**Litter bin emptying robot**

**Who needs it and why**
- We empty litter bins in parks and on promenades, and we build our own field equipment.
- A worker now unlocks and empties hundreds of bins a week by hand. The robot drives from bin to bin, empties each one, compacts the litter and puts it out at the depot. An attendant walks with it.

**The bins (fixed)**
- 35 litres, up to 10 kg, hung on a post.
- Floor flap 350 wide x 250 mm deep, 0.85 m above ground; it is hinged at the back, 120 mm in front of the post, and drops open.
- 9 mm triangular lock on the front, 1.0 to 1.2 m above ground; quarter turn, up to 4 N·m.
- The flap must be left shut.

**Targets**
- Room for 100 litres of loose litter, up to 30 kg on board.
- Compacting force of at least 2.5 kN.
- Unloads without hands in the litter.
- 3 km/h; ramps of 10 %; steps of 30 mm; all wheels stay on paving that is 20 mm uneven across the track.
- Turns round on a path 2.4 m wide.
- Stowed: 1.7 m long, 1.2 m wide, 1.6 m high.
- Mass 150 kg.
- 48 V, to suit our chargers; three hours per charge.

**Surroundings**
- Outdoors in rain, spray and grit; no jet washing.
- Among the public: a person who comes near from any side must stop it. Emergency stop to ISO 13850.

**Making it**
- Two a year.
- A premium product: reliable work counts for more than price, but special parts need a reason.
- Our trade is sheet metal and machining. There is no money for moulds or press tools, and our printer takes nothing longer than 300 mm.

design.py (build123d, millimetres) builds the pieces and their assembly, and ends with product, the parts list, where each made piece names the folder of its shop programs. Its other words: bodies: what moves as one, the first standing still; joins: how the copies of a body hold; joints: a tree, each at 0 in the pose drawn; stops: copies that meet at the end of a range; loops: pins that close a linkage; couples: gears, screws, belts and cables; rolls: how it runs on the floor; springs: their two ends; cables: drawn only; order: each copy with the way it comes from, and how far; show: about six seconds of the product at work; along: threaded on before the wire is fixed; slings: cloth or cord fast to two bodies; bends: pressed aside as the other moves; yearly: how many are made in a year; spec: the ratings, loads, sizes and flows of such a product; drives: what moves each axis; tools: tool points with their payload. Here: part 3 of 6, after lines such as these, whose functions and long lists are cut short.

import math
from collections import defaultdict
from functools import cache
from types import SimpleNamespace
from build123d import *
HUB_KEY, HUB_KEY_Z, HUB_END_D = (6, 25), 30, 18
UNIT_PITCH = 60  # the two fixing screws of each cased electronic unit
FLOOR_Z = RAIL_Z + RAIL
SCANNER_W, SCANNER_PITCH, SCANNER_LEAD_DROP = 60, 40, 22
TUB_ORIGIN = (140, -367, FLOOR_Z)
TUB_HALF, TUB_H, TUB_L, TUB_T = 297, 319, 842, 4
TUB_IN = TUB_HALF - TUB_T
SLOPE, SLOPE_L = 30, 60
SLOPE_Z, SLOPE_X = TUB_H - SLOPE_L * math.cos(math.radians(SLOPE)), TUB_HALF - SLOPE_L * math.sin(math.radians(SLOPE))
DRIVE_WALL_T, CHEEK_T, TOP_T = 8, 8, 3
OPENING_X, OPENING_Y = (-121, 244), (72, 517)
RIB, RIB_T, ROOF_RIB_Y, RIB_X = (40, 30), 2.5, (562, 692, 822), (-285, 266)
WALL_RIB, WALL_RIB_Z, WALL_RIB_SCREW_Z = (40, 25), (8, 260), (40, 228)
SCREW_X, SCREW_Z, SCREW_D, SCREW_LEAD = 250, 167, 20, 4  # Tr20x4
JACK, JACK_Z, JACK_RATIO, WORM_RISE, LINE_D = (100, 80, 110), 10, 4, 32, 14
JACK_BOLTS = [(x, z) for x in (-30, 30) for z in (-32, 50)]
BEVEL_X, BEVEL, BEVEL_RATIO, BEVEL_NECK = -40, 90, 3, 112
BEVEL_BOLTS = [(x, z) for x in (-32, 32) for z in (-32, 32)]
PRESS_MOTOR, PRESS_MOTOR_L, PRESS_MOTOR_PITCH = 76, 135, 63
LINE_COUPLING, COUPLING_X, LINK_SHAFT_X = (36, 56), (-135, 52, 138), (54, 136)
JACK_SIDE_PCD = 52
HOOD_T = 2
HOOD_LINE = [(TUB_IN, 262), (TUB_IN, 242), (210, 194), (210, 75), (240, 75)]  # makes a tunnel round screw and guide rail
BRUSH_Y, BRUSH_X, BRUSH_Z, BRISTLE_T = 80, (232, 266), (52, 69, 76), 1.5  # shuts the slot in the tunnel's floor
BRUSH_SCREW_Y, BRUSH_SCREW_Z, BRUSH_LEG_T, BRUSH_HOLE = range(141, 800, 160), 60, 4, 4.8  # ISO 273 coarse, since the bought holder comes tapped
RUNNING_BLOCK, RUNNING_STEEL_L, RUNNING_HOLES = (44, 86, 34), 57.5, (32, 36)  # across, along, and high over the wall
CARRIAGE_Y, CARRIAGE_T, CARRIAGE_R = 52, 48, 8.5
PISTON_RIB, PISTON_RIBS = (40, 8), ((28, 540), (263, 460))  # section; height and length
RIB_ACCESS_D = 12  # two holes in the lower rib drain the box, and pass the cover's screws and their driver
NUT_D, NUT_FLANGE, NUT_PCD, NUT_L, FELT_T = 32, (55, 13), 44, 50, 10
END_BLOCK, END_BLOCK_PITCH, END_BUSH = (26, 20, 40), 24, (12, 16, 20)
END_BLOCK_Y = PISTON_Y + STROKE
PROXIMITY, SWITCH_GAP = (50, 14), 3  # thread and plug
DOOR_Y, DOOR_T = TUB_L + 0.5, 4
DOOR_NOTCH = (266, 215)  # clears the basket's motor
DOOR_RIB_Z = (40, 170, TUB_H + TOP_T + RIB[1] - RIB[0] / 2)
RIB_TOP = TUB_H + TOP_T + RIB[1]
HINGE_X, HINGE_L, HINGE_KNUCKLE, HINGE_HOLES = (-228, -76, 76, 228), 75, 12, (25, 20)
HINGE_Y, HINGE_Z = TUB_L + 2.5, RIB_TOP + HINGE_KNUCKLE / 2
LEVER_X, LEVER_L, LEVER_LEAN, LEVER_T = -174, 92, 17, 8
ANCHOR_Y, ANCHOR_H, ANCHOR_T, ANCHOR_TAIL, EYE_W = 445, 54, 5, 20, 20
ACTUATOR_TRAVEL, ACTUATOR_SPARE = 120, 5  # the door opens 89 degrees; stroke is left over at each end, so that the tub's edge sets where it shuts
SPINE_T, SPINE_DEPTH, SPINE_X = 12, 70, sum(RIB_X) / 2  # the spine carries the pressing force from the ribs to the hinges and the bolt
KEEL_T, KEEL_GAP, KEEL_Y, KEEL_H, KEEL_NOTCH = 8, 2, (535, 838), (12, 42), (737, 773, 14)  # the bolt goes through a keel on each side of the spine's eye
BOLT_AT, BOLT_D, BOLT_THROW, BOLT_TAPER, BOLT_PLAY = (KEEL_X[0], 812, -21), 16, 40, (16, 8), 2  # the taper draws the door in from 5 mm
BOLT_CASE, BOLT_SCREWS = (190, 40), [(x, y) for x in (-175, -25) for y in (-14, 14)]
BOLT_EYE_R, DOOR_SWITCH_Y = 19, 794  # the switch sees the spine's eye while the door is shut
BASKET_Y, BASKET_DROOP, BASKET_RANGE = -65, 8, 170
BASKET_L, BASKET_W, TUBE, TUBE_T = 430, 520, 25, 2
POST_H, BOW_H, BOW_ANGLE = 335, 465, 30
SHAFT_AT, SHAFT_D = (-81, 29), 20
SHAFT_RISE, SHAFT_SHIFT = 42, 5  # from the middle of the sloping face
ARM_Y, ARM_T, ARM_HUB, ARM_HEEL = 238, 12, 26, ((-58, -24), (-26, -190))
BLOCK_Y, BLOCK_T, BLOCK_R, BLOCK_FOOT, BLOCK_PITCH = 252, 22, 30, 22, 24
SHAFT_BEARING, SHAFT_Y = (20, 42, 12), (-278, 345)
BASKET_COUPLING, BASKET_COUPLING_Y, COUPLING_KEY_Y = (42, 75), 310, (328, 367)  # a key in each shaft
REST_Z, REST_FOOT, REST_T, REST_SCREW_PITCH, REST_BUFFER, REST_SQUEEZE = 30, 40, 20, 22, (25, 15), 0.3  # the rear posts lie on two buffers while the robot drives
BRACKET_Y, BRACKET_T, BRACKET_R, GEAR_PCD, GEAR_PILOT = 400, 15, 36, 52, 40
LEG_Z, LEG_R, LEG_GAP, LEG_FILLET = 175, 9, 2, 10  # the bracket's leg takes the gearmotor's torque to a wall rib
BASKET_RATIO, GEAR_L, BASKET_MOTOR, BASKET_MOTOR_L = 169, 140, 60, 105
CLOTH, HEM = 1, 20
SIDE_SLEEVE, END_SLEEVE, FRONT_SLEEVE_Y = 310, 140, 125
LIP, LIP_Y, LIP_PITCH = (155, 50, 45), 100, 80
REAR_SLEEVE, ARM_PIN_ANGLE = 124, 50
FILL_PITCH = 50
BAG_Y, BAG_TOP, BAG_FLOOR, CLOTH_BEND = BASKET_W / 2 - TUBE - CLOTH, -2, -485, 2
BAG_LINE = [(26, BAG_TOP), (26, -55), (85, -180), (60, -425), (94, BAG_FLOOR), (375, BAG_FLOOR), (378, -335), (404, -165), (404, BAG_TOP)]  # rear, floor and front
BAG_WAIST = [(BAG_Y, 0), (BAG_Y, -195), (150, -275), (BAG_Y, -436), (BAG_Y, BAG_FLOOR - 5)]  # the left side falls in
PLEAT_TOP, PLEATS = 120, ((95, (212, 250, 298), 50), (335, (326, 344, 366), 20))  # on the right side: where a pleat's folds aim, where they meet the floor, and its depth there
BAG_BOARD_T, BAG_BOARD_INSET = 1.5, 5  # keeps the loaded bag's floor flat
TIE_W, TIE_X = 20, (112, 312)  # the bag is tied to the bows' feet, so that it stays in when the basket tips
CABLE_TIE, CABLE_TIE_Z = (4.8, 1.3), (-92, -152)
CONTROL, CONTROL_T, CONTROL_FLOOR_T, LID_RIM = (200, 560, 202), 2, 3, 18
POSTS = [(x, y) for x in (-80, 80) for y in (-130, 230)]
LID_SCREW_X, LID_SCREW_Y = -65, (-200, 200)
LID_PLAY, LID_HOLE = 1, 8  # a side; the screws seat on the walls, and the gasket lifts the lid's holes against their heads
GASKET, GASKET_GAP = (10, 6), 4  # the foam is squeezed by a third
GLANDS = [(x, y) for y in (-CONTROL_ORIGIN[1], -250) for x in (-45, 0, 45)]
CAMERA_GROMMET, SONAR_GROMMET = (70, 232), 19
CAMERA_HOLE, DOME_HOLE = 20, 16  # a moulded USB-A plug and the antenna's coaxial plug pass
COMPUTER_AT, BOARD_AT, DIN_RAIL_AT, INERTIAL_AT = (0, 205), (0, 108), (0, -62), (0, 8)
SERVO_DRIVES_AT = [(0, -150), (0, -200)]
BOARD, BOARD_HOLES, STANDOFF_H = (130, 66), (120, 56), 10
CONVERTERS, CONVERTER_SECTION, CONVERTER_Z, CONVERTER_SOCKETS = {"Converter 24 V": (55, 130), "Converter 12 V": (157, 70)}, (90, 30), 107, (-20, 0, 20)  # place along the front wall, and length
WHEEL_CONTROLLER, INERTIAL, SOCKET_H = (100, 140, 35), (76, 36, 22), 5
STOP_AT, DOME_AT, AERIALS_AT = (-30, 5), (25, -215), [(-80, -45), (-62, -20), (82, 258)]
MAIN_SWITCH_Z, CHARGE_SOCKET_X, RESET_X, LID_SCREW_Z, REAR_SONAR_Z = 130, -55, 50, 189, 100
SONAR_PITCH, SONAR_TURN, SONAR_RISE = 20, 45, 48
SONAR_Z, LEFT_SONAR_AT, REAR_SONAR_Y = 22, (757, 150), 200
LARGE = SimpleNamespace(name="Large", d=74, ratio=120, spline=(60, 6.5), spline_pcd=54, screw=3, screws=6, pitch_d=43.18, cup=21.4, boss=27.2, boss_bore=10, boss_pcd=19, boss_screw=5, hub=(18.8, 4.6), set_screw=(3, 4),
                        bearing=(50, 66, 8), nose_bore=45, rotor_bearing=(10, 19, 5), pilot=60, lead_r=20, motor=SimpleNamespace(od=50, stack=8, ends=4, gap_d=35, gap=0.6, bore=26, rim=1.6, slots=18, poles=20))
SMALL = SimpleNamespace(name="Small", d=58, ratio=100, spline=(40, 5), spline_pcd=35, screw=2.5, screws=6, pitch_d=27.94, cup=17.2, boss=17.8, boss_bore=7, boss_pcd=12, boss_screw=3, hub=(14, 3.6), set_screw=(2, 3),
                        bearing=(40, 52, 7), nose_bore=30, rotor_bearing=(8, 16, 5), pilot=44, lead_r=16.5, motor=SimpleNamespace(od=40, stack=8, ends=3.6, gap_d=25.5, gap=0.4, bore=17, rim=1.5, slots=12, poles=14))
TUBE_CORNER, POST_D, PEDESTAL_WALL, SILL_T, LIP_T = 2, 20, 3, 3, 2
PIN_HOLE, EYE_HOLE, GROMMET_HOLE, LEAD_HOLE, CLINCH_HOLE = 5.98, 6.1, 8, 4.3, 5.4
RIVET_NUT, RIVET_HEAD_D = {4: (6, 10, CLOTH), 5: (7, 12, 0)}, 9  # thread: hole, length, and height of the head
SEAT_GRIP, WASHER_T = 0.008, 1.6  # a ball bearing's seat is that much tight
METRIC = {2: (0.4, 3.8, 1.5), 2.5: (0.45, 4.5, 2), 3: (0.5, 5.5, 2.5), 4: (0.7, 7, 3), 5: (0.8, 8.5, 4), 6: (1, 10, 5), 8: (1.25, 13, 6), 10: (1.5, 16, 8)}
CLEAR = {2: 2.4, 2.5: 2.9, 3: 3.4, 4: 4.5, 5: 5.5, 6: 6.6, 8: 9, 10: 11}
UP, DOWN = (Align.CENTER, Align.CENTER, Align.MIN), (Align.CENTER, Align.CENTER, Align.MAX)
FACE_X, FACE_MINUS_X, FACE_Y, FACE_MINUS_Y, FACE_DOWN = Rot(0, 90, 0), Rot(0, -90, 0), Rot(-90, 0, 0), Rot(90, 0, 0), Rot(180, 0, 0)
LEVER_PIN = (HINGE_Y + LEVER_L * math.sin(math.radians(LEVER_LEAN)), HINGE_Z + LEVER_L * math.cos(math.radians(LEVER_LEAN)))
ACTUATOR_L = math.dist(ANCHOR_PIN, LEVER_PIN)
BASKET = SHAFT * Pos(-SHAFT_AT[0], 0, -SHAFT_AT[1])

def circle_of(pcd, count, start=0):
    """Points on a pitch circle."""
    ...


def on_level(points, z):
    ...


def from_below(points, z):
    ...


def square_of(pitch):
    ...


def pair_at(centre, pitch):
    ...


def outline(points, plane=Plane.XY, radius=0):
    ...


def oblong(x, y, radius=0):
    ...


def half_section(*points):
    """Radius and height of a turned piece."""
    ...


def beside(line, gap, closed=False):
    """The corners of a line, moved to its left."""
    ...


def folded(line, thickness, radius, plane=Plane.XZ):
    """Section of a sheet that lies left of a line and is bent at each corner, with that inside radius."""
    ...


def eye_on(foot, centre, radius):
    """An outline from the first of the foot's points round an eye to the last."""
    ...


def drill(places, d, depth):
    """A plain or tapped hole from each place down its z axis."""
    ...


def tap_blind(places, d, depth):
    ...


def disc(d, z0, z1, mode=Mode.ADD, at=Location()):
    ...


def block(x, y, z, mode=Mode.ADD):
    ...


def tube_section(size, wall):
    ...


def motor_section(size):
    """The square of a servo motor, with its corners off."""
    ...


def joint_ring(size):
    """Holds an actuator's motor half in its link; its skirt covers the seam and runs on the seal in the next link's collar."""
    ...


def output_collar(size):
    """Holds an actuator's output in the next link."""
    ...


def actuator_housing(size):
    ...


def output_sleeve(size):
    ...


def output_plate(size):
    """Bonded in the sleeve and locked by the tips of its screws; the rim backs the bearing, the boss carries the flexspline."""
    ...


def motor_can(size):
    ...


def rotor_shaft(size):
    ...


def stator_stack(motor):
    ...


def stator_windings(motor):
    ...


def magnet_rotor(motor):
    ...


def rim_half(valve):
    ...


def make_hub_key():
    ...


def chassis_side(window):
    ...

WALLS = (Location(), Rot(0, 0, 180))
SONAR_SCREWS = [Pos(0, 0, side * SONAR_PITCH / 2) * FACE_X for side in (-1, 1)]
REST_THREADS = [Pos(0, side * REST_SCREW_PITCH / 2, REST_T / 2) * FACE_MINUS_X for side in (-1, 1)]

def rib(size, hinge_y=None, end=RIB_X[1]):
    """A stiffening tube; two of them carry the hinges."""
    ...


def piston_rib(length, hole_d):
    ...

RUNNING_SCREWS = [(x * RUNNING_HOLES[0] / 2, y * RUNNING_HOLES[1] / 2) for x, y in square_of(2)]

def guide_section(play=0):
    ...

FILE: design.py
@cache
def make_running_block():
    width, length, high = RUNNING_BLOCK
    with BuildPart() as runner:
        block((-width / 2, width / 2), (-RUNNING_STEEL_L / 2, RUNNING_STEEL_L / 2), (5, high))
        block((0.5 - width / 2, width / 2 - 0.5), (-length / 2, length / 2), (5, high - 0.5))
        extrude(guide_section(0.03), length, both=True, mode=Mode.SUBTRACT)
        drill(on_level(RUNNING_SCREWS, high), 5, 8)
    return runner.part


BRUSH_L, BRISTLE_Z = TUB_L - BRUSH_Y, HOOD_LINE[-1][1] - HOOD_T - 0.2 - BRISTLE_T


BRUSH_THREADS = [Pos(TUB_IN, y - BRUSH_Y - BRUSH_L / 2, BRUSH_SCREW_Z) * FACE_X for y in BRUSH_SCREW_Y]


@cache
def make_brush_holder():
    (low, under, top), leg = BRUSH_Z, TUB_IN - BRUSH_LEG_T
    with BuildPart() as holder:
        extrude(outline([(TUB_IN, low), (TUB_IN, top), (BRUSH_X[1], top), (BRUSH_X[1], under), (leg, under), (leg, low)], Plane.XZ), BRUSH_L / 2, both=True)
        add(make_bristles(), mode=Mode.SUBTRACT)
        drill(BRUSH_THREADS, 4, BRUSH_LEG_T)
    return holder.part


@cache
def make_bristles():
    with BuildPart() as bristles:
        block((BRUSH_X[0], BRUSH_X[1] + 5), (-BRUSH_L / 2, BRUSH_L / 2), (BRISTLE_Z, BRISTLE_Z + BRISTLE_T))
    return bristles.part


@cache
def make_end_block():
    """Carries the screw's end; its leg backs the hood's skirt where the bale is pressed."""
    leg, thick, high = END_BLOCK
    wall, skirt, foot = TUB_IN - SCREW_X, HOOD_LINE[3][0] + 0.3 - SCREW_X, HOOD_LINE[3][1] + 0.3 - SCREW_Z
    with BuildPart() as bar:
        extrude(outline([(wall, -high / 2), (wall, high / 2), (skirt, high / 2), (skirt, foot), (skirt + leg, foot), (skirt + leg, -high / 2)], radius=2.5), thick, dir=(0, 0, 1))
        drill([Pos(0, 0, thick)], END_BUSH[1], thick)
        tap_blind([Pos(wall, side * END_BLOCK_PITCH / 2, thick / 2) * FACE_X for side in (-1, 1)], 5, 13.5)
    return bar.part


WORM_SEAT = Pos(0, WORM_RISE, -JACK[1] / 2) * FACE_X
JACK_TOP = JACK_Z + JACK[2] / 2
VENT_SEAT = Pos(0, JACK_TOP, -22) * FACE_Y


@cache
def make_jack_housing():
    width, depth, high = JACK
    with BuildPart() as jack:
        extrude(oblong((-width / 2, width / 2), (JACK_TOP - high, JACK_TOP), 3), -depth)
        disc(40, -depth - 35, -depth)
        revolve(half_section((0, 0), (15.05, 0), (15.05, -26), (21.5, -26), (21.5, -54), (15.05, -54), (15.05, -depth), (12, -depth), (12, -depth - 35), (0, -depth - 35)), Axis.Z, mode=Mode.SUBTRACT)
        disc(LINE_D + 0.1, -width / 2, width / 2, Mode.SUBTRACT, WORM_SEAT)
        disc(23, -16, 16, Mode.SUBTRACT, WORM_SEAT)
        drill([WORM_SEAT * Pos(0, 0, width / 2), WORM_SEAT * Pos(0, 0, -width / 2) * FACE_DOWN], 34, 6)
        drill([WORM_SEAT * p for p in on_level(circle_of(JACK_SIDE_PCD, 4, 45), width / 2) + from_below(circle_of(JACK_SIDE_PCD, 4, 45), -width / 2)], 6, 10)
        drill(on_level(JACK_BOLTS, 0), 8, 20)
        drill(from_below(JACK_BOLTS, -depth), 8, 12)
        drill([VENT_SEAT], 8, 12)
    return jack.part


@cache
def make_jack_plug():
    with BuildPart() as plug:
        revolve(half_section((0, -8), (4, -8), (4, 0), (7, 0), (7, 5), (5, 6), (5, 18), (0, 18)), Axis.Z)
    return plug.part


@cache
def make_jack_worm():
    with BuildPart() as worm:
        disc(LINE_D, -JACK[0] / 2 + 6, SCREW_X - COUPLING_X[2] - 2)
        disc(22, -15.9, 15.9)
    return worm.part


@cache
def make_jack_screw():
    end = DRIVE_WALL_T + END_BLOCK_Y - 0.5
    with BuildPart() as screw:
        revolve(half_section((0, 0.1 - JACK[1]), (15, 0.1 - JACK[1]), (15, -53.9), (20.9, -53.9), (20.9, -26.1), (15, -26.1), (15, -1), (SCREW_D / 2, -1), (SCREW_D / 2, end), (END_BUSH[0] / 2 - 0.03, end),
                             (END_BUSH[0] / 2 - 0.03, end + END_BUSH[2] - 1), (END_BUSH[0] / 2 - 1, end + END_BUSH[2]), (0, end + END_BUSH[2])), Axis.Z)
    return screw.part


@cache
def make_jack_nut():
    tail = CHEEK_T - (CARRIAGE_Y - CARRIAGE_T / 2)
    with BuildPart() as nut:
        disc(NUT_D, tail, tail + NUT_L)
        disc(NUT_FLANGE[0], -NUT_FLANGE[1], 0)
        disc(SCREW_D + 0.1, tail, tail + NUT_L, Mode.SUBTRACT)
        drill(on_level(circle_of(NUT_PCD, 4, 45), 0), CLEAR[5], NUT_FLANGE[1])
    return nut.part


def coupling(size, bore):
    """Each hub is slit, and drawn shut by a cap screw."""
    d, length = size
    screws = [Pos(d / 2 - 7, d / 2, side * length * 0.35) * FACE_Y for side in (-1, 1)]
    with BuildPart() as hubs:
        disc(d, -length / 2, length / 2)
        for z in (-length / 6, length / 6):
            revolve(half_section((d / 2 - 2, z - 1), (d / 2, z - 1), (d / 2, z + 1), (d / 2 - 2, z + 1)), Axis.Z, mode=Mode.SUBTRACT)
        disc(bore, -length / 2, length / 2, Mode.SUBTRACT)
        for ends in ((-length / 2, -length / 6), (length / 6, length / 2)):
            block((0, d / 2), (-0.75, 0.75), ends, Mode.SUBTRACT)
        drill(screws, 8, d / 2 - 5)
        with Locations(*(place * Pos(0, 0, 5 - d / 2) for place in screws)):
            add(screw("ISO4762", 4, 12))
    return hubs.part


@cache
def make_link_shaft():
    with BuildPart() as shaft:
        Cylinder(LINE_D / 2, LINK_SHAFT_X[1] - LINK_SHAFT_X[0], align=UP)
        chamfer(shaft.edges().filter_by(GeomType.CIRCLE), 0.5)
    return shaft.part


@cache
def make_bevel_housing():
    half, deep = BEVEL / 2, JACK[1] / 2
    with BuildPart() as box:
        extrude(Pos(0, 0, -half) * oblong((-half, half), (-deep, deep), 4), BEVEL)
        disc(66, half, BEVEL_NECK - 12)
        extrude(Pos(0, 0, BEVEL_NECK - 12) * oblong(*[(-PRESS_MOTOR / 2, PRESS_MOTOR / 2)] * 2, 4), 12)
        disc(64, -26, 26, Mode.SUBTRACT, FACE_X)
        disc(LINE_D + 0.1, -half, half, Mode.SUBTRACT, FACE_X)
        disc(24.1, 0, BEVEL_NECK, Mode.SUBTRACT)
        drill(on_level(square_of(PRESS_MOTOR_PITCH), BEVEL_NECK), 5, 12)
        drill([Pos(x, deep, z) * FACE_Y for x, z in BEVEL_BOLTS], 6, 14)
    return box.part


@cache
def make_bevel_output():
    with BuildPart() as shaft:
        disc(LINE_D, -BEVEL, BEVEL)
        revolve(half_section((0, 6), (18, 6), (30, 10.2), (30, 16), (12, 25.9), (0, 25.9)), Axis.Z)
    return shaft.part


@cache
def make_bevel_input():
    with BuildPart() as shaft:
        revolve(half_section((0, 18), (5.8, 18), (10, 30), (10, 33), (12, 33), (12, BEVEL_NECK - 2), (LINE_D / 2, BEVEL_NECK - 2), (LINE_D / 2, BEVEL_NECK - 32), (0, BEVEL_NECK - 32)), Axis.Z)
    return shaft.part


PLUG_SEATS = [Pos(x, -PRESS_MOTOR / 2, 68) * FACE_MINUS_Y * Rot(0, 0, lean) for x, lean in ((9, 12), (-23, -30))]


@cache
def make_press_motor_case():
    with BuildPart() as motor:
        extrude(oblong(*[(-PRESS_MOTOR / 2, PRESS_MOTOR / 2)] * 2, 4), 8)
        with BuildSketch():
            Rectangle(PRESS_MOTOR, PRESS_MOTOR)
            chamfer(vertices(), 20)
        extrude(amount=PRESS_MOTOR_L - 6)
        extrude(Pos(0, 0, PRESS_MOTOR_L - 6) * motor_section(PRESS_MOTOR), 6)
        block((-32, 18), (-PRESS_MOTOR / 2, -22), (55, 82))
        disc(40.6, 14, 100, Mode.SUBTRACT)
        disc(LINE_D + 0.1, 0, 112, Mode.SUBTRACT)
        drill(on_level(square_of(PRESS_MOTOR_PITCH), 8), CLEAR[5], 8)
        drill(on_level(square_of(PRESS_MOTOR_PITCH), PRESS_MOTOR_L), 9.5, PRESS_MOTOR_L - 8)
    return motor.part


@cache
def make_press_motor_rotor():
    with BuildPart() as rotor:
        disc(LINE_D, -30, 111)
        disc(40, 14.1, 99.9)
    return rotor.part


@cache
def make_motor_plug():
    with BuildPart() as plug:
        disc(18, 0, 20)
        disc(25, -12, 60, at=Pos(0, 0, 20) * FACE_MINUS_Y)
        disc(17, 60, 85, at=Pos(0, 0, 20) * FACE_MINUS_Y)
    return plug.part


@cache
def make_proximity_switch():
    with BuildPart() as switch:
        disc(12, 0, PROXIMITY[0])
        with BuildSketch(Plane.XY.offset(PROXIMITY[0])):
            RegularPolygon(10, 6)
        extrude(amount=PROXIMITY[1])
    return switch.part


@cache
def make_cable_clamp():
    with BuildPart() as clamp:
        extrude(oblong((-7, 7), (-30, 26), 3), 10)
        drill([Pos(0, 0, 10)], CLEAR[5], 10)
        drill([Pos(7, y, 4) * FACE_X for y in (12, -16)], 6.5, 14)
    return clamp.part


# ======== Door

@cache
def make_door():
    notch_x, notch_z = DOOR_NOTCH
    with BuildPart() as door:
        extrude(outline([(-TUB_HALF, 0), (TUB_HALF, 0), (TUB_HALF, notch_z), (notch_x, notch_z), (notch_x, RIB_TOP - 8), (-TUB_HALF, RIB_TOP - 8)], radius=3), DOOR_T, dir=(0, 0, 1))
    return door.part


@cache
def make_door_lever():
    with BuildPart() as lever:
        extrude(eye_on([(DOOR_Y + DOOR_T + TUBE_CORNER, RIB_TOP), (DOOR_Y + DOOR_T + RIB[1] - TUBE_CORNER, RIB_TOP)], LEVER_PIN, 10), LEVER_T, dir=(0, 0, 1))
        drill([Pos(*LEVER_PIN, LEVER_T)], EYE_HOLE, LEVER_T)
    return lever.part


@cache
def make_door_spine():
    """Runs down the door and hooks under the floor, where the bolt goes through its eye."""
    face, top, eye = DOOR_Y + DOOR_T - BOLT_AT[1], DOOR_RIB_Z[2] - RIB[0] / 2 - BOLT_AT[2], BOLT_EYE_R
    back = face + SPINE_DEPTH
    with BuildPart() as spine:
        extrude(eye_on([(back - 2 * eye, -eye), (back, eye), (back, top - 80), (face + RIB[1], top), (face, top), (face, eye)], (0, 0), eye), SPINE_T, dir=(0, 0, 1))
        drill([Pos(0, 0, SPINE_T)], BOLT_D + BOLT_PLAY, SPINE_T)
    return spine.part


KEEL_HOLE = BOLT_D + 0.5


def keel(switch):
    """Stands on edge under the floor and spreads the bolt's load along it; the notch lets the cables by."""
    (start, end), (shallow, deep), (notch_in, notch_out, notch) = KEEL_Y, KEEL_H, KEEL_NOTCH
    with BuildPart() as plate:
        extrude(outline([(start, 0), (start, -shallow), (notch_in, -deep), (end, -deep), (end, 0), (notch_out, 0), (notch_out, -notch), (notch_in, -notch), (notch_in, 0)], radius=2), KEEL_T, dir=(0, 0, 1))
        drill([Pos(*BOLT_AT[1:], KEEL_T)], KEEL_HOLE, KEEL_T)
        if switch:
            drill([Pos(DOOR_SWITCH_Y, BOLT_AT[2], KEEL_T)], 12, KEEL_T)
    return plate.part


@cache
def make_bolt_keel():
    return keel(False)


@cache
def make_switch_keel():
    return keel(True)


@cache
def make_door_rib():
    with BuildPart() as tube:
        extrude(tube_section(RIB, RIB_T), SPINE_X - SPINE_T / 2 - RIB_X[0], dir=(1, 0, 0))
    return tube.part

def hinge_leaf(side):
    r, half, third = HINGE_KNUCKLE / 2, HINGE_L / 2, HINGE_L / 6
    knuckles = [(-half, -third - 0.1), (third + 0.1, half)] if side < 0 else [(-third, third)]
    with BuildPart() as leaf:
        block((-half, half), sorted((side * (r + 0.5), side * 31)), (-r, 3 - r))
        for x in knuckles:
            disc(2 * r, *x, at=FACE_X)
            block(x, sorted((0, side * (r + 1))), (-r, 3 - r))
        disc(6 if side < 0 else 6.1, -half, half, Mode.ADD if side < 0 else Mode.SUBTRACT, FACE_X)
        drill(on_level(pair_at((0, side * HINGE_HOLES[1]), 2 * HINGE_HOLES[0]), 3 - r), CLEAR[5], 3)
    return leaf.part


ROD_START = 48 + ACTUATOR_SPARE + ACTUATOR_TRAVEL


@cache
def make_actuator_housing():
    with BuildPart() as housing:
        disc(EYE_W, -EYE_W / 2, EYE_W / 2, at=FACE_Y)
        block((-10, 10), (-EYE_W / 2, EYE_W / 2), (0, 22))
        extrude(Pos(0, 0, 22) * oblong((-58, 18), (-20, 20), 17), 24)
        disc(33, 46, 250)
        disc(38, 46, 130, at=Pos(-38, 0, 0))
        disc(20.1, 47, 250, Mode.SUBTRACT)
        drill([Pos(0, EYE_W / 2, 0) * FACE_Y], EYE_HOLE, EYE_W)
    return housing.part


@cache
def make_actuator_rod():
    with BuildPart() as rod:
        disc(20, ROD_START, ACTUATOR_L + 11)
        block((-11, 11), (-LEVER_T / 2 - 0.3, LEVER_T / 2 + 0.3), (ACTUATOR_L - 20, ACTUATOR_L + 11), Mode.SUBTRACT)
        drill([Pos(0, 10, ACTUATOR_L) * FACE_Y], EYE_HOLE, 20)
    return rod.part


@cache
def make_bolt_case():
    length, width = BOLT_CASE
    with BuildPart() as case:
        block((-length, 0), (-width / 2, width / 2), (BOLT_AT[2], -BOLT_AT[2]))
        drill([FACE_X], BOLT_D + 0.1, 30 + BOLT_THROW)
        drill(on_level(BOLT_SCREWS, -BOLT_AT[2]), 5, 10)
    return case.part


@cache
def make_bolt():
    tip = KEEL_T - 1 + BOLT_THROW
    with BuildPart() as bolt:
        revolve(half_section((0, -30), (BOLT_D / 2, -30), (BOLT_D / 2, tip - BOLT_TAPER[0]), (BOLT_TAPER[1] / 2, tip), (0, tip)), Axis.Z)
    return bolt.part


# ======== Basket

BOW_IN = (BOW_H - POST_H) * math.tan(math.radians(BOW_ANGLE))
BOW = beside([(0, -TUBE), (0, -POST_H), (BOW_IN, -BOW_H), (BASKET_L - BOW_IN, -BOW_H), (BASKET_L, -POST_H), (BASKET_L, -TUBE)], TUBE / 2)
# centre line length, and the mitre at each end
RIM_SIDE, RIM_END, CROSSBAR = (BASKET_L - TUBE, 45, -45), (BASKET_W - TUBE, 45, -45), (BASKET_W - 2 * TUBE, 0, 0)
BOW_POST = ((BOW[1] - BOW[0]).length, 0, -BOW_ANGLE / 2)
BOW_SLANT = ((BOW[2] - BOW[1]).length, BOW_ANGLE / 2, BOW_ANGLE / 2 - 45)
BOW_FOOT = ((BOW[3] - BOW[2]).length, 45 - BOW_ANGLE / 2, BOW_ANGLE / 2 - 45)
LIP_SCREW_Y = [side * LIP_Y + end * LIP_PITCH / 2 for side in (-1, 1) for end in (-1, 1)]


def basket_tube(cut, holes=()):
    """A mitred length of square tube along x; +y is the inside of its frame."""
    length, start, end = cut[0], *(TUBE * math.tan(math.radians(mitre)) for mitre in cut[1:])
    with BuildPart() as tube:
        extrude(Pos(-TUBE, 0, 0) * tube_section((TUBE, TUBE), TUBE_T), length + 2 * TUBE, dir=(1, 0, 0))
        extrude(outline([(-start, -TUBE), (length - end, -TUBE), (length + end, TUBE), (start, TUBE)]), TUBE, both=True, mode=Mode.INTERSECT)
        for place, d in holes:
            drill([Pos(length / 2, 0, 0) * place * Pos(0, 0, TUBE / 2)], d, TUBE_T)
    return tube.part


@cache
def make_front_rim_tube():
    return basket_tube(RIM_END, [(Pos(side * FRONT_SLEEVE_Y, 0, 0), RIVET_NUT[4][0]) for side in (-1, 1)])


@cache
def make_rear_rim_tube():
    return basket_tube(RIM_END, [(Pos(y, 0, 0) * FACE_MINUS_Y, RIVET_NUT[4][0]) for y in LIP_SCREW_Y] + [(Pos(x, y), RIVET_NUT[4][0]) for x, y in pair_at((0, 0), FILL_PITCH)])


ARM_PIN = Rot(0, 0, ARM_PIN_ANGLE) * FACE_X


@cache
def make_basket_arm():
    foot = [(x - SHAFT_AT[0], z - SHAFT_AT[1]) for x, z in (*ARM_HEEL, (0, ARM_HEEL[1][1]), (0, 0))]
    with BuildPart() as arm:
        extrude(eye_on(foot, (0, 0), ARM_HUB), ARM_T, dir=(0, 0, 1))
        drill([Pos(0, 0, ARM_T)], SHAFT_D, ARM_T)
        disc(PIN_HOLE, -ARM_HUB - 2, ARM_HUB + 2, Mode.SUBTRACT, Pos(0, 0, ARM_T / 2) * ARM_PIN)
    return arm.part


# From the tub's wall to the back of the posts, less the buffer; the rest's nose leans as they do
REST_L = round(BASKET.position.X - (BASKET.position.Z - FLOOR_Z - REST_Z) * math.tan(math.radians(BASKET_DROOP)) - TUB_ORIGIN[0] - TUB_HALF - (REST_BUFFER[1] - REST_SQUEEZE) / math.cos(math.radians(BASKET_DROOP)), 1)
REST_NOSE = Pos(REST_L, 0, REST_T / 2) * Rot(0, 0, -BASKET_DROOP) * FACE_X


@cache
def make_basket_rest():
    half = REST_BUFFER[0] / 2
    lean = half * math.tan(math.radians(BASKET_DROOP))
    with BuildPart() as rest:
        extrude(outline([(0, -REST_FOOT / 2), (REST_L - lean, -half), (REST_L + lean, half), (0, REST_FOOT / 2)], radius=2), REST_T)
        tap_blind(REST_THREADS, 5, 13.5)
        tap_blind([REST_NOSE], 6, 12)
    return rest.part


def key_seat(z):
    """DIN 6885 keyway in a shaft of the basket's size."""
    return Location(Plane((3.5 - SHAFT_D / 2, 0, z), x_dir=(0, 0, 1), z_dir=(-1, 0, 0)))


SHAFT_KEY_SEAT = key_seat(-COUPLING_KEY_Y[0])


@cache
def make_basket_coupling():
    with BuildPart() as hubs:
        add(coupling(BASKET_COUPLING, SHAFT_D))
        block((-SHAFT_D / 2 - 2.8, 0), (-HUB_KEY[0] / 2, HUB_KEY[0] / 2), (-BASKET_COUPLING[1], BASKET_COUPLING[1]), Mode.SUBTRACT)
    return hubs.part


@cache
def make_basket_shaft():
    with BuildPart() as shaft:
        disc(SHAFT_D - 0.02, -SHAFT_Y[1], -SHAFT_Y[0])
        chamfer(shaft.edges().filter_by(GeomType.CIRCLE), 1)
        for side in (-1, 1):
            disc(PIN_HOLE, -SHAFT_D, SHAFT_D, Mode.SUBTRACT, Pos(0, 0, side * (ARM_Y + ARM_T / 2)) * ARM_PIN)
        with BuildSketch(Plane(SHAFT_KEY_SEAT)):
            SlotOverall(HUB_KEY[1], HUB_KEY[0])
        extrude(amount=HUB_KEY[0], mode=Mode.SUBTRACT)
    return shaft.part


def block_outline(radius):
    return eye_on([(-BLOCK_FOOT, 0), (BLOCK_FOOT, 0)], (0, SHAFT_RISE), radius)


def block_feet(thickness):
    return [Pos(side * BLOCK_PITCH / 2, 0, thickness / 2) * FACE_MINUS_Y for side in (-1, 1)]


@cache
def make_bearing_block():
    with BuildPart() as housing:
        extrude(block_outline(BLOCK_R), BLOCK_T, dir=(0, 0, 1))
        drill([Pos(0, SHAFT_RISE, BLOCK_T)], SHAFT_BEARING[1] - SEAT_GRIP, SHAFT_BEARING[2])
        drill([Pos(0, SHAFT_RISE, BLOCK_T)], SHAFT_D + 12, BLOCK_T)
        tap_blind(block_feet(BLOCK_T), 6, 14)
    return housing.part


# The motor bracket is drawn from the slope's lower edge: x down the wall, y out from it
BRACKET_FOOT = Rot(0, 0, SLOPE) * Pos(-SLOPE_L / 2 - SHAFT_SHIFT, 0)
BRACKET_BORE = BRACKET_FOOT * Pos(0, SHAFT_RISE)
LEG_EYE = Vector(SLOPE_Z - LEG_Z, WALL_RIB[1] / 2)
LEG_T = BASKET_Y - TUB_ORIGIN[1] + BRACKET_Y + BRACKET_T - ROOF_RIB_Y[1] - WALL_RIB[0] / 2


def bracket_outline():
    bore, toe, knee = BRACKET_BORE.position, (BRACKET_FOOT * Pos(-BLOCK_FOOT, 0)).position, (LEG_GAP / math.tan(math.radians(SLOPE)), LEG_GAP)
    reach = LEG_EYE - bore
    hip = bore + reach.normalized().rotate(Axis.Z, math.degrees(math.acos((BRACKET_R - LEG_R) / reach.length))) * BRACKET_R
    head, leg = eye_on([toe, knee, (hip + LEG_EYE) / 2], bore, BRACKET_R), eye_on([hip, knee], LEG_EYE, LEG_R)
    with BuildSketch() as sketch:
        add([head, leg])
        fillet(sketch.vertices().sort_by_distance(knee)[0], LEG_FILLET)
    return sketch.sketch


@cache
def make_motor_bracket():
    """Stands on the slope; its leg lies against the side of a wall rib."""
    with BuildPart() as bracket:
        extrude(bracket_outline(), BRACKET_T, dir=(0, 0, 1))
        block((0, LEG_EYE.X + LEG_R + 1), (-1, 2 * BRACKET_R), (LEG_T, BRACKET_T), Mode.SUBTRACT)
        drill([BRACKET_BORE * Pos(0, 0, BRACKET_T)], GEAR_PILOT + 0.1, BRACKET_T)
        drill([BRACKET_BORE * p for p in on_level(circle_of(GEAR_PCD, 4), BRACKET_T)], CLEAR[5], BRACKET_T)
        drill([Pos(LEG_EYE) * Pos(0, 0, LEG_T)], CLEAR[5], LEG_T)
        tap_blind([BRACKET_FOOT * p for p in block_feet(BRACKET_T)], 6, 14)
    return bracket.part


@cache
def make_basket_gearbox():
    with BuildPart() as gearbox:
        revolve(half_section((10.05, -3), (GEAR_PILOT / 2, -3), (GEAR_PILOT / 2, 0), (31, 0), (31, 42), (35, 44), (35, GEAR_L - 35), (10.05, GEAR_L - 35), (10.05, 95), (28, 95), (28, 50), (10.05, 50)), Axis.Z)
        extrude(Pos(0, 0, GEAR_L - 35) * motor_section(71), 35)
        drill(from_below(circle_of(GEAR_PCD, 4), 0), 5, 12)
    return gearbox.part


@cache
def make_basket_motor():
    with BuildPart() as motor:
        extrude(Pos(0, 0, GEAR_L) * motor_section(BASKET_MOTOR), BASKET_MOTOR_L)
        disc(20, BASKET_MOTOR / 2 - 1, BASKET_MOTOR / 2 + 8, at=Pos(0, 0, GEAR_L + 20) * FACE_MINUS_X)
    return motor.part


@cache
def make_basket_output():
    with BuildPart() as shaft:
        disc(SHAFT_D, SHAFT_Y[1] + 4 - BRACKET_Y - BRACKET_T, 104)
        disc(55.6, 50.1, 94.9)
        with Locations(key_seat(COUPLING_KEY_Y[1] - BRACKET_Y - BRACKET_T)):
            add(make_hub_key())
    return shaft.part


def sleeve(length, holes=()):
    """A flap of the bag that is wrapped round a rim tube and sewn to the bag's wall at +x."""
    h = TUBE / 2
    with BuildPart() as flap:
        extrude(folded([(h - 1, -h), (-h, -h), (-h, h), (h, h), (h, -h - HEM)], CLOTH, CLOTH_BEND), length / 2, both=True)
        for place in holes:
            drill([place * Pos(0, 0, h + CLOTH)], RIVET_HEAD_D + 0.5, CLOTH)
    return flap.part


# The bag is three flat panels of tarpaulin; the 6 mm seam allowances, which lie inside, are left off

def pleated(inset):
    """What lies inside the right panel, so far from its outer face."""
    with BuildPart() as room:
        block((0, BASKET_L), (inset - BAG_Y, 0), (BAG_FLOOR - 5, 0))
        for aim, (left, valley, right), depth in PLEATS:
            tip = Vector(valley, depth - BAG_Y)
            mouth = beside([tip + (Vector(x, -BAG_Y) - tip) * 2 if x != valley else tip for x in (left, valley, right)], inset)
            along = Vector(aim - valley, -depth, PLEAT_TOP - BAG_FLOOR)
            extrude(outline([(p.X, p.Y) for p in mouth], Plane.XY.offset(BAG_FLOOR)), along.length, dir=along, both=True, mode=Mode.SUBTRACT)
        for ridges, radius in ((True, CLOTH_BEND + CLOTH - inset), (False, CLOTH_BEND + inset)):
            folds = [fold for fold in room.edges().filter_by(GeomType.LINE) if fold.length > -BAG_FLOOR and 0 < fold.center().X < BASKET_L]
            flats = room.faces().filter_by(GeomType.PLANE)
            sharp = [fold for fold in folds if sum(any(fold.is_same(edge) for edge in face.edges()) for face in flats) == 2]
            fillet([fold for fold in sharp if (fold.center().Y < inset - BAG_Y + 0.01) == ridges], radius)
    return room.part


def bag_room():
    """What lies inside the rear, the floor and the front, with its lower corners eased."""
    corners = beside(BAG_LINE, CLOTH)
    with BuildPart() as room:
        extrude(outline([(p.X, p.Y) for p in corners], Plane.XZ), BASKET_W / 2, both=True)
        chamfer(room.edges().filter_by(Axis.Y).group_by(Axis.Z)[0], CLOTH_BEND)
    return room.part


@cache
def make_bag():
    with BuildPart() as bag:
        extrude(folded(BAG_LINE, CLOTH, CLOTH_BEND), BAG_Y, both=True)
        extrude(outline([*BAG_WAIST[1:4], (BASKET_W, BAG_WAIST[3][1]), (BASKET_W, BAG_WAIST[1][1])], Plane.YZ), BASKET_L, dir=(1, 0, 0), mode=Mode.SUBTRACT)
        for _, (left, valley, right), depth in PLEATS:
            extrude(outline([(left, -BAG_Y), (valley, depth - BAG_Y), (right, -BAG_Y)], Plane.XY.offset(BAG_FLOOR)), CLOTH, dir=(0, 0, 1), mode=Mode.SUBTRACT)
    return bag.part


@cache
def make_right_bag_panel():
    with BuildPart() as panel:
        add(pleated(0))
        add(pleated(CLOTH), mode=Mode.SUBTRACT)
        add(bag_room(), mode=Mode.INTERSECT)
    return panel.part


@cache
def make_left_bag_panel():
    with BuildPart() as panel:
        extrude(folded(BAG_WAIST[::-1], CLOTH, CLOTH_BEND, Plane.YZ), BASKET_L, dir=(1, 0, 0))
        add(bag_room(), mode=Mode.INTERSECT)
    return panel.part


@cache
def make_bag_board():
    """Bonded to the bag's floor, and notched round the pleats."""
    rear, front = BAG_LINE[4][0], BAG_LINE[5][0]
    notches = [point for _, (left, valley, right), depth in PLEATS for point in ((left, -BAG_Y), (valley, depth - BAG_Y), (right, -BAG_Y))]
    edge = beside([(rear, -BAG_Y), *notches[:-1], (front, -BAG_Y), (front, BAG_Y), (rear, BAG_Y)], BAG_BOARD_INSET, True)
    with BuildPart() as board:
        extrude(outline([(p.X, p.Y) for p in edge], radius=2), BAG_BOARD_T)
    return board.part


@cache
def make_bag_tie():
    return sleeve(TIE_W)


def cable_tie(z):
    """Drawn tight round the right arm and its post."""
    (width, thick), (high, low) = CABLE_TIE, ARM_HEEL
    back = high[0] + (low[0] - high[0]) * (z + width / 2 - high[1]) / (low[1] - high[1])
    near = -BASKET_W / 2
    loop = [(back, -ARM_Y), (back, -ARM_Y - ARM_T), (0, near), (TUBE, near), (TUBE, near + TUBE), (0, near + TUBE)]
    with BuildPart() as tie:
        extrude(outline([(p.X, p.Y) for p in beside(loop, -thick, True)], Plane.XY.offset(z), thick), width / 2, both=True)
        block((back + 6, back + 14), (-ARM_Y - ARM_T - 9, -ARM_Y - ARM_T), (z - 4, z + 4))
        extrude(outline(loop, Plane.XY.offset(z)), width, both=True, mode=Mode.SUBTRACT)
    return tie.part


@cache
def make_chute_lip():
    length, reach, high = LIP
    with BuildPart() as lip:
        extrude(folded([(0, -TUBE / 2 + 1), (0, high - TUBE / 2 + 1), (-reach, high - TUBE / 2 + 1)], LIP_T, LIP_T), length / 2, both=True)
        drill([Pos(0, side * LIP_PITCH / 2, 0) * FACE_X for side in (-1, 1)], CLEAR[4], LIP_T)
    return lip.part


@cache
def make_fill_sensor():
    with BuildPart() as sensor:
        extrude(oblong((-FILL_PITCH / 2 - 7, FILL_PITCH / 2 + 7), (-10, 10), 3), 4)
        extrude(oblong((-18, 18), (-10, 24), 3), 20)
        drill(on_level(pair_at((0, 0), FILL_PITCH), 4), CLEAR[4], 4)
        drill([Pos(x, 24, 10) * FACE_Y for x in (-9, 9)], 14, 2)
    return sensor.part


def buffer(d, height, stud, length):
    with BuildPart() as pad:
        revolve(half_section((0, -length), (stud / 2, -length), (stud / 2, 0), (d / 2, 0), (d / 2, height - 2), (d / 2 - 2, height), (0, height)), Axis.Z)
    return pad.part


# ======== Control box and sensors

BOARD_POSTS = [(BOARD_AT[0] + x * BOARD_HOLES[0] / 2, BOARD_AT[1] + y * BOARD_HOLES[1] / 2) for x in (-1, 1) for y in (-1, 1)]
FLOOR_UNITS = [p for at in (COMPUTER_AT, INERTIAL_AT, *SERVO_DRIVES_AT) for p in pair_at(at, UNIT_PITCH)]
DIN_SCREWS = pair_at(DIN_RAIL_AT, 150)
LID_SCREWS = [Pos(CONTROL[0] / 2, y, LID_SCREW_Z) * FACE_X for y in LID_SCREW_Y] + [Pos(LID_SCREW_X, -CONTROL[1] / 2, LID_SCREW_Z) * FACE_MINUS_Y]
REAR_SONAR_SEATS = [Pos(CONTROL[0] / 2, -REAR_SONAR_Y, REAR_SONAR_Z), Pos(CONTROL[0] / 2, REAR_SONAR_Y, REAR_SONAR_Z) * FACE_DOWN]
REAR_SONAR_SCREWS = [seat * p for seat in REAR_SONAR_SEATS for p in SONAR_SCREWS]
MAIN_SWITCH_SEAT = Pos(0, -CONTROL[1] / 2, MAIN_SWITCH_Z) * FACE_MINUS_Y
CHARGE_SOCKET_SEAT = Pos(CHARGE_SOCKET_X, 0, 0) * MAIN_SWITCH_SEAT
RESET_SEAT = Pos(RESET_X, 0, 0) * MAIN_SWITCH_SEAT
CONVERTER_SEATS = {name: Location(Plane((CONTROL[0] / 2 - CONTROL_T, y, CONVERTER_Z), x_dir=(0, -1, 0), z_dir=(-1, 0, 0))) for name, (y, _) in CONVERTERS.items()}
CONVERTER_SCREWS = [seat * p for seat in CONVERTER_SEATS.values() for p in from_below(pair_at((0, 0), UNIT_PITCH), -CONTROL_T)]
SONAR_WAY = Pos(0, SONAR_GROMMET, SONAR_RISE) * FACE_X
DOME_SCREWS = pair_at(DOME_AT, UNIT_PITCH)


@cache
def make_box_floor():
    t = CONTROL_FLOOR_T
    with BuildPart() as floor:
        extrude(oblong((-CONTROL[0] / 2 - 5, CONTROL[0] / 2 + 5), (-CONTROL[1] / 2 - 14, CONTROL[1] / 2 + 14), 4), t)
        drill(on_level(POSTS, t), CLEAR[6], t)
        drill(on_level(GLANDS, t), 25.4, t)
        drill(on_level(FLOOR_UNITS, t), CLEAR[4], t)
        drill(on_level(DIN_SCREWS, t), CLINCH_HOLE, t)
        drill(on_level(BOARD_POSTS, t), 3, t)
    return floor.part


def box_wall(rear):
    """One short and one long side; the front one carries the converters, the rear one main switch, charging socket, reset button and two sensors."""
    x, y, t = CONTROL[0] / 2, CONTROL[1] / 2, CONTROL_T
    with BuildPart() as wall:
        extrude(folded([(-x, -y), (x, -y), (x, y - t)], t, t, Plane.XY.offset(CONTROL_FLOOR_T)), CONTROL[2] - t - GASKET_GAP - CONTROL_FLOOR_T, dir=(0, 0, 1))
        drill(LID_SCREWS + REAR_SONAR_SCREWS * rear, CLINCH_HOLE, t)
        if rear:
            drill([seat * SONAR_WAY for seat in REAR_SONAR_SEATS], GROMMET_HOLE, t)
            drill([MAIN_SWITCH_SEAT, CHARGE_SOCKET_SEAT, RESET_SEAT], 22.3, t)
        else:
            drill(CONVERTER_SCREWS, CLEAR[4], t)
    return wall.part


@cache
def make_box_lid():
    x, y, t, top = CONTROL[0] / 2 + LID_PLAY, CONTROL[1] / 2 + LID_PLAY, CONTROL_T, CONTROL[2]
    with BuildPart() as lid:
        block((t - x, x - t), (t - y, y - t), (top - t, top))
        for half, other, plane in ((x + t, y, Plane.XZ), (y + t, x, Plane.YZ)):
            extrude(folded([(half, top - LID_RIM - t), (half, top), (-half, top), (-half, top - LID_RIM - t)], t, t, plane), other - t - 2, both=True)
        drill([Pos(0, 0, (LID_HOLE - METRIC[4][1]) / 2) * wall * p * Pos(0, 0, LID_PLAY + t) for wall in WALLS for p in LID_SCREWS], LID_HOLE, t)
        drill(on_level([STOP_AT], top), 16.2, t)
        drill(on_level(AERIALS_AT, top), CLEAR[6], t)
        drill(on_level(DOME_SCREWS, top), CLEAR[4], t)
        drill(on_level([DOME_AT], top), DOME_HOLE, t)
        drill(on_level([CAMERA_GROMMET], top), CAMERA_HOLE, t)
    return lid.part


@cache
def make_lid_gasket():
    with BuildPart() as gasket:
        with BuildSketch():
            Rectangle(*CONTROL[:2])
            Rectangle(CONTROL[0] - 2 * GASKET[0], CONTROL[1] - 2 * GASKET[0], mode=Mode.SUBTRACT)
        extrude(amount=-GASKET[1])
    return gasket.part


@cache
def make_cable_clip():
    with BuildPart() as clip:
        block((-7, 7), (-18, 18), (0, 16))
        block((-7, 7), (-15, 15), (2, 14), Mode.SUBTRACT)
    return clip.part


@cache
def make_controller_board():
    with BuildPart() as board:
        extrude(oblong((-BOARD[0] / 2, BOARD[0] / 2), (-BOARD[1] / 2, BOARD[1] / 2)), 1.6)
        drill([Pos(x - BOARD_AT[0], y - BOARD_AT[1], 1.6) for x, y in BOARD_POSTS], 3.2, 1.6)
    return board.part


def cased_unit(size, sockets, fins=0):
    """A cased electronic unit with its sockets on top and two threads underneath."""
    x, y, z = size
    with BuildPart() as unit:
        extrude(oblong((-x / 2, x / 2), (-y / 2, y / 2), 3), z)
        if fins:
            with Locations((0, 0, z)), GridLocations(x / (fins + 1), 0, fins, 1):
                Box(x / (fins + 1) / 2, y, 6, align=DOWN, mode=Mode.SUBTRACT)
        for u, v in sockets:
            block((u - 4.8, u + 4.8), (v - 6, v + 6), (z - 6, z + SOCKET_H))
        drill(from_below(pair_at((0, 0), UNIT_PITCH), 0), 4, 9)
    return unit.part


DIN_RAIL = (35, 7.5, 192)  # EN 60715
# width, height and terminals on each shoulder of what sits on the rail; then their order
RAIL_UNITS = {"Fuse holder": (18, 65, 1), "Contactor": (45, 85, 4), "Precharge relay": (17.5, 85, 2), "Safety relay": (45, 110, 6), "Arm fuse holder": (11, 65, 1)}
RAIL_ROW = ("Fuse holder", "Contactor", "Precharge relay", "Contactor", "Safety relay", "Arm fuse holder")


@cache
def make_din_rail():
    w, h, length = DIN_RAIL
    half = [(13.5, 0), (13.5, h - 1), (w / 2, h - 1), (w / 2, h), (12.5, h), (12.5, 1)]
    with BuildPart() as rail:
        extrude(outline(half + [(-y, z) for y, z in half[::-1]], Plane.YZ), length / 2, both=True)
        drill([Pos(x - DIN_RAIL_AT[0], 0, 1) for x, _ in DIN_SCREWS], CLEAR[4], 1)
    return rail.part


def terminal(width, height, count, side, number):
    """The screw terminals lie in a row on each shoulder of a unit."""
    return width / count * (number - (count - 1) / 2), side * 37, height - 20


def rail_unit(width, height, count):
    w, h = DIN_RAIL[0] / 2, DIN_RAIL[1]
    half = [(w, h), (w, h - 1), (w - 0.6, h - 1), (w, h - 3), (45, h - 3), (45, height - 20), (28, height - 20), (28, height)]
    with BuildPart() as unit:
        extrude(outline(half + [(-y, z) for y, z in half[::-1]], Plane.YZ), width / 2, both=True)
        drill([Pos(*terminal(width, height, count, side, k)) for side in (-1, 1) for k in range(count)], 6, 1)
    return unit.part


def converter(length):
    """Lies on the wall, which cools it, with its terminals on its upper edge."""
    high, thick = CONVERTER_SECTION
    with BuildPart() as unit:
        extrude(oblong((-length / 2, length / 2), (-high / 2, high / 2), 3), thick)
        for x in CONVERTER_SOCKETS:
            block((x - 6, x + 6), (high / 2, high / 2 + SOCKET_H), (thick / 2 - 5, thick / 2 + 5))
        drill(from_below(pair_at((0, 0), UNIT_PITCH), 0), 4, 9)
    return unit.part


@cache
def make_standoff():
    with BuildPart() as standoff:
        with BuildSketch():
            RegularPolygon(2.75, 6, major_radius=False)
        extrude(amount=STANDOFF_H)
        disc(3, -6, 0)
        drill([Pos(0, 0, STANDOFF_H)], 3, 7)
    return standoff.part


def turned_part(*points):
    with BuildPart() as part:
        revolve(half_section(*points), Axis.Z)
    return part.part


@cache
def make_gland():
    with BuildPart() as gland:
        revolve(half_section((9, -10), (12.5, -10), (12.5, 0), (15, 0), (15, 5), (13, 5), (13, 8), (15, 8), (15, 21), (11, 26), (9, 26)), Axis.Z)
    return gland.part


def grommet(bore, hole):
    r, sheet = hole / 2, CONTROL_T
    return turned_part((bore / 2, -sheet - 2), (r, -sheet - 2), (r + 0.7, -sheet), (r, -sheet), (r, 0), (r + 1.5, 0), (r + 1, 2), (bore / 2, 2))


@cache
def make_stop_body():
    return turned_part((0, -28), (8, -28), (8, 0), (13, 0), (13, 22), (0, 22))


@cache
def make_stop_head():
    return turned_part((0, 22), (8, 22), (8, 27), (14, 29), (15, 33), (11, 38), (0, 40))


@cache
def make_main_switch():
    with BuildPart() as switch:
        revolve(half_section((0, -45), (11, -45), (11, 0), (18, 0), (18, 8), (0, 8)), Axis.Z)
        block((-16, 16), (-4, 4), (8, 26))
    return switch.part


@cache
def make_charge_socket():
    return turned_part((0, -22), (11, -22), (11, 0), (15, 0), (15, 3), (13, 3), (13, 16), (12, 17), (0, 17))


@cache
def make_reset_button():
    return turned_part((0, -30), (11, -30), (11, 0), (14.5, 0), (14.5, 10), (11.5, 11), (11.5, 9), (0, 9))


@cache
def make_aerial():
    return turned_part((0, -10), (3, -10), (3, 0), (5, 0), (5, 12), (4, 40), (0, 41))


@cache
def make_dome():
    with BuildPart() as dome:
        disc(122, 0, 42)
        fillet(dome.edges().sort_by(Axis.Z)[-1], 24)
        drill(from_below(pair_at((0, 0), UNIT_PITCH), 0), 4, 9)
    return dome.part


@cache
def make_scanner():
    with BuildPart() as scanner:
        extrude(oblong(*[(-SCANNER_W / 2, SCANNER_W / 2)] * 2, 6), 48)
        revolve(half_section((0, 48), (28, 48), (24, 80), (21, 86), (0, 86)), Axis.Z)
        drill(from_below(pair_at((0, 0), SCANNER_PITCH), 0), 4, 10)
    return scanner.part


SONAR_HEAD = Pos(31, 0, SONAR_RISE) * Rot(0, 0, -SONAR_TURN) * Location(Plane.YZ)
SONAR_EYES, SONAR_STEM = pair_at((0, 0), 26), 12


@cache
def make_sonar_holder():
    with BuildPart() as holder:
        extrude(outline([(0, -9), (27, -18), (48, 3), (30, 12), (0, 9)], Plane.XY.offset(-17)), SONAR_RISE + 2, dir=(0, 0, 1))
        extrude(SONAR_HEAD * oblong((-32, 32), (-17, 21), 7), 11, both=True)
        extrude(SONAR_HEAD * Pos(0, 0, -1) * oblong((-23, 23), (-10.5, 10.5)), -12, mode=Mode.SUBTRACT)
        drill([SONAR_HEAD * p for p in on_level(SONAR_EYES, 11)], 16.4, 12)
        drill([p * Pos(0, 0, SONAR_STEM) for p in SONAR_SCREWS], CLEAR[4], SONAR_STEM)
        drill([p * Pos(0, 0, 60) for p in SONAR_SCREWS], 8.5, 60 - SONAR_STEM)
    return holder.part


@cache
def make_sonar():
    with BuildPart() as sonar:
        block((-22.5, 22.5), (-10, 10), (-2.6, -1))
        with Locations(*on_level(SONAR_EYES, -1)):
            Cylinder(8, 11, align=UP)
    return sonar.part


# ======== Standard parts

def ring(bore, outside, width):
    with BuildPart() as part:
        disc(outside, 0, width)
        disc(bore, 0, width, Mode.SUBTRACT)
    return part.part


def bearing_ring(size, outer):
    bore, outside, width = size
    split = bore + 0.32 * (outside - bore)
    return ring(split + 0.1, outside, width) if outer else ring(bore, split, width)


def circlip(bore, outside, thickness):
    with BuildPart() as clip:
        add(ring(bore, outside, thickness))
        block((0, outside), (-bore / 12, bore / 12), (0, thickness), Mode.SUBTRACT)
    return clip.part


def o_ring(bore, cord):
    with BuildPart() as seal:
        Torus((bore + cord) / 2, cord / 2)
    return seal.part


def hexagon_nut(d, flats, height):
    with BuildPart() as nut:
        with BuildSketch():
            RegularPolygon(flats / 2, 6, major_radius=False)
            Circle(d / 2, mode=Mode.SUBTRACT)
        extrude(amount=height)
    return nut.part


def clinch_nut():
    return turned_part((2, -0.9), (CLINCH_HOLE / 2, -0.9), (CLINCH_HOLE / 2, 0), (3.95, 0), (3.95, 2), (2, 2))


def clevis_pin(grip):
    r, groove = 2.99, grip + 0.2
    return turned_part((0, -2), (4.5, -2), (4.5, 0), (r, 0), (r, groove), (2.5, groove), (2.5, groove + 0.75), (r, groove + 0.75), (r, grip + 2.5), (r - 0.5, grip + 3), (0, grip + 3))


def e_clip():
    with BuildPart() as clip:
        add(ring(5, 11, 0.7))
        block((0, 11), (-2, 2), (0, 0.7), Mode.SUBTRACT)
    return clip.part


def rivet_nut(d):  # without the bulge that setting raises behind the wall
    hole, length, head = RIVET_NUT[d]
    rim = [(RIVET_HEAD_D / 2, 0), (RIVET_HEAD_D / 2, head)] if head else []
    return turned_part((d / 2, -length), (hole / 2, -length), (hole / 2, 0), *rim, (d / 2 + 0.3, head), (d / 2 + 0.3, -4), (d / 2, -4))


def dowel(d, length):
    with BuildPart() as pin:
        Cylinder(d / 2, length, align=UP)
    return pin.part


def screw(standard, d, length):
    r, (_, cap, key) = d / 2, METRIC[d]
    head = {"ISO4762": [(r, 0), (cap / 2, 0), (cap / 2, d), (0, d)], "ISO7380": [(r, 0), (0.94 * d, 0), (0.88 * d, 0.22 * d), (0.4 * d, 0.55 * d), (0, 0.55 * d)],
            "ISO10642": [(r, -0.62 * d), (1.12 * d, 0), (0, 0)], "ISO4026": [(r, 0), (0, 0)], "ISO4017": [(r, 0), (0, 0)]}[standard]
    with BuildPart() as part:
        revolve(half_section((0, -length), (0.76 * r, -length), (r, 0.24 * r - length), *head), Axis.Z)
        with BuildSketch(Plane.XY.offset(head[-1][1])):
            RegularPolygon(cap / 2 if standard == "ISO4017" else key * {"ISO4762": 0.5, "ISO4026": 0.28}.get(standard, 0.38), 6, major_radius=False)
        if standard == "ISO4017":
            extrude(amount=0.64 * d)
        else:
            extrude(amount=-0.42 * d, mode=Mode.SUBTRACT)
    return part.part


# ======== Pieces that come in several sizes

@cache
def make_outer_rim_half():
    return rim_half(True)


@cache
def make_inner_rim_half():
    return rim_half(False)


@cache
def make_right_chassis_side():
    return chassis_side(False)


@cache
def make_left_chassis_side():
    return chassis_side(True)


@cache
def make_roof_rib():
    return rib(RIB)


@cache
def make_first_roof_rib():
    """Ends with the opening, so that the basket's left arm passes."""
    return rib(RIB, end=OPENING_X[1])


@cache
def make_roof_hinge_rib():
    return rib(RIB, HINGE_Y - HINGE_HOLES[1] - ROOF_RIB_Y[2])


@cache
def make_door_hinge_rib():
    return rib(RIB[::-1], HINGE_Y + HINGE_HOLES[1] - DOOR_Y - DOOR_T - RIB[1] / 2)


@cache
def make_long_piston_rib():
    return piston_rib(PISTON_RIBS[0][1], RIB_ACCESS_D)


@cache
def make_short_piston_rib():
    return piston_rib(PISTON_RIBS[1][1], CLEAR[5])


@cache
def make_side_rim_tube():
    return basket_tube(RIM_SIDE)


@cache
def make_bow_post():
    return basket_tube(BOW_POST)


@cache
def make_bow_slant():
    return basket_tube(BOW_SLANT)


@cache
def make_bow_foot():
    return basket_tube(BOW_FOOT)


@cache
def make_crossbar():
    return basket_tube(CROSSBAR)


@cache
def make_side_sleeve():
    return sleeve(SIDE_SLEEVE)


@cache
def make_front_sleeve():
    return sleeve(END_SLEEVE, [Location()])


@cache
def make_rear_sleeve():
    return sleeve(REAR_SLEEVE, [Pos(0, side * LIP_PITCH / 2, 0) * FACE_MINUS_X for side in (-1, 1)])


@cache
def make_front_box_wall():
    return box_wall(False)


@cache
def make_rear_box_wall():
    return box_wall(True)


@cache
def make_large_joint_ring():
    return joint_ring(LARGE)


@cache
def make_large_output_collar():
    return output_collar(LARGE)


@cache
def make_large_actuator_housing():
    return actuator_housing(LARGE)


@cache
def make_large_output_sleeve():
    return output_sleeve(LARGE)


@cache
def make_large_output_plate():
    return output_plate(LARGE)


@cache
def make_large_motor_can():
    return motor_can(LARGE)


@cache
def make_large_rotor_shaft():
    return rotor_shaft(LARGE)


@cache
def make_small_joint_ring():
    return joint_ring(SMALL)


@cache
def make_small_output_collar():
    return output_collar(SMALL)


@cache
def make_small_actuator_housing():
    return actuator_housing(SMALL)


@cache
def make_small_output_sleeve():
    return output_sleeve(SMALL)


@cache
def make_small_output_plate():
    return output_plate(SMALL)


@cache
def make_small_motor_can():
    return motor_can(SMALL)


@cache
def make_small_rotor_shaft():
    return rotor_shaft(SMALL)


# ======== What each piece is made of, or bought as

PIECES, SHAPES = {}, {}
SHEET, BAR, STEEL = "aluminium 5052-H32", "aluminium 6061-T6", "steel C45"
ORANGE, GREY = "#e04a12 paint", "#c5d0d2 paint"

def made(material, finish, *names):
    for name in names:
        PIECES[name] = {"folder": name.lower().replace(" ", "_"), "material": material, "finish": finish}


def bought(name, sold_as, shape, material=None, finish=None, grams=None, **more):
    PIECES[name] = {key: value for key, value in dict(bought=sold_as, material=material, finish=finish, grams=grams, **more).items() if value}
    SHAPES[name] = cache(shape)


def threads(places, d, depth, male=False, pitch=None):
    return [{"male": male, "d": d, "pitch": pitch or METRIC[d][0], "from": list(p.position), "to": list((p * Pos(0, 0, -depth)).position)} for p in places]


def bought_bearing(name, sold_as, size, grams):
    bought(f"{name} outer ring", sold_as, lambda: bearing_ring(size, True), "bearing steel", "bright steel", round(0.62 * grams, 1))
    bought(f"{name} inner ring", sold_as, lambda: bearing_ring(size, False), "bearing steel", "bright steel", round(0.38 * grams, 1))


def bought_motor(name, sold_as, motor, grams):
    bought(f"{name} stator", sold_as, lambda: stator_stack(motor), "laminated silicon steel", "steel", grams[0])
    bought(f"{name} windings", sold_as, lambda: stator_windings(motor), "copper, potted", "copper", grams[1])
    bought(f"{name} rotor", sold_as, lambda: magnet_rotor(motor), "steel ring with neodymium magnets", "nickel", grams[2])


made("steel DC01", "#b4bcc4 paint", "Outer rim half", "Inner rim half")
made(BAR, "aluminium", "Hub housing", "Motor case", "Pivot housing", "Box post", "Pedestal tube", "Sill", "Strut", "Piston carriage", "Axle stop", "Motor shield", "Upper arm splice", "Side rim tube",
     "Front rim tube", "Rear rim tube", "Bow post", "Bow slant", "Bow foot", "Crossbar")
made("aluminium 6063-T6", "aluminium", "Interface rail")
made(STEEL, "zinc steel", "Hub", "Pivot")
made(STEEL, "bright steel", "Wheel rotor shaft")
made(BAR, "#3a3f44 paint", "Battery runner")
made("stainless steel 420", "bright steel", "Basket shaft")
made("stainless steel 303", "bright steel", "Link shaft", "Large rotor shaft", "Small rotor shaft")
made(SHEET, "#3a3f44 paint", "Right chassis side", "Left chassis side", "Chassis pan", "Bulkhead", "Axle box side", "Axle box pan", "Axle box wall", "Battery hatch", "Scanner bracket")
made(SHEET, "aluminium", "Chassis lid", "Axle box lid", "Deck", "Pedestal plate", "Tub", "Cheek", "Front cheek", "Bolt keel", "Switch keel", "End block", "Drive wall", "Top plate", "Basket arm", "Chute lip", "Bag board")
made(SHEET, "#1b1c20 paint", "Screw hood", "Piston", "Piston back", "Basket rest")
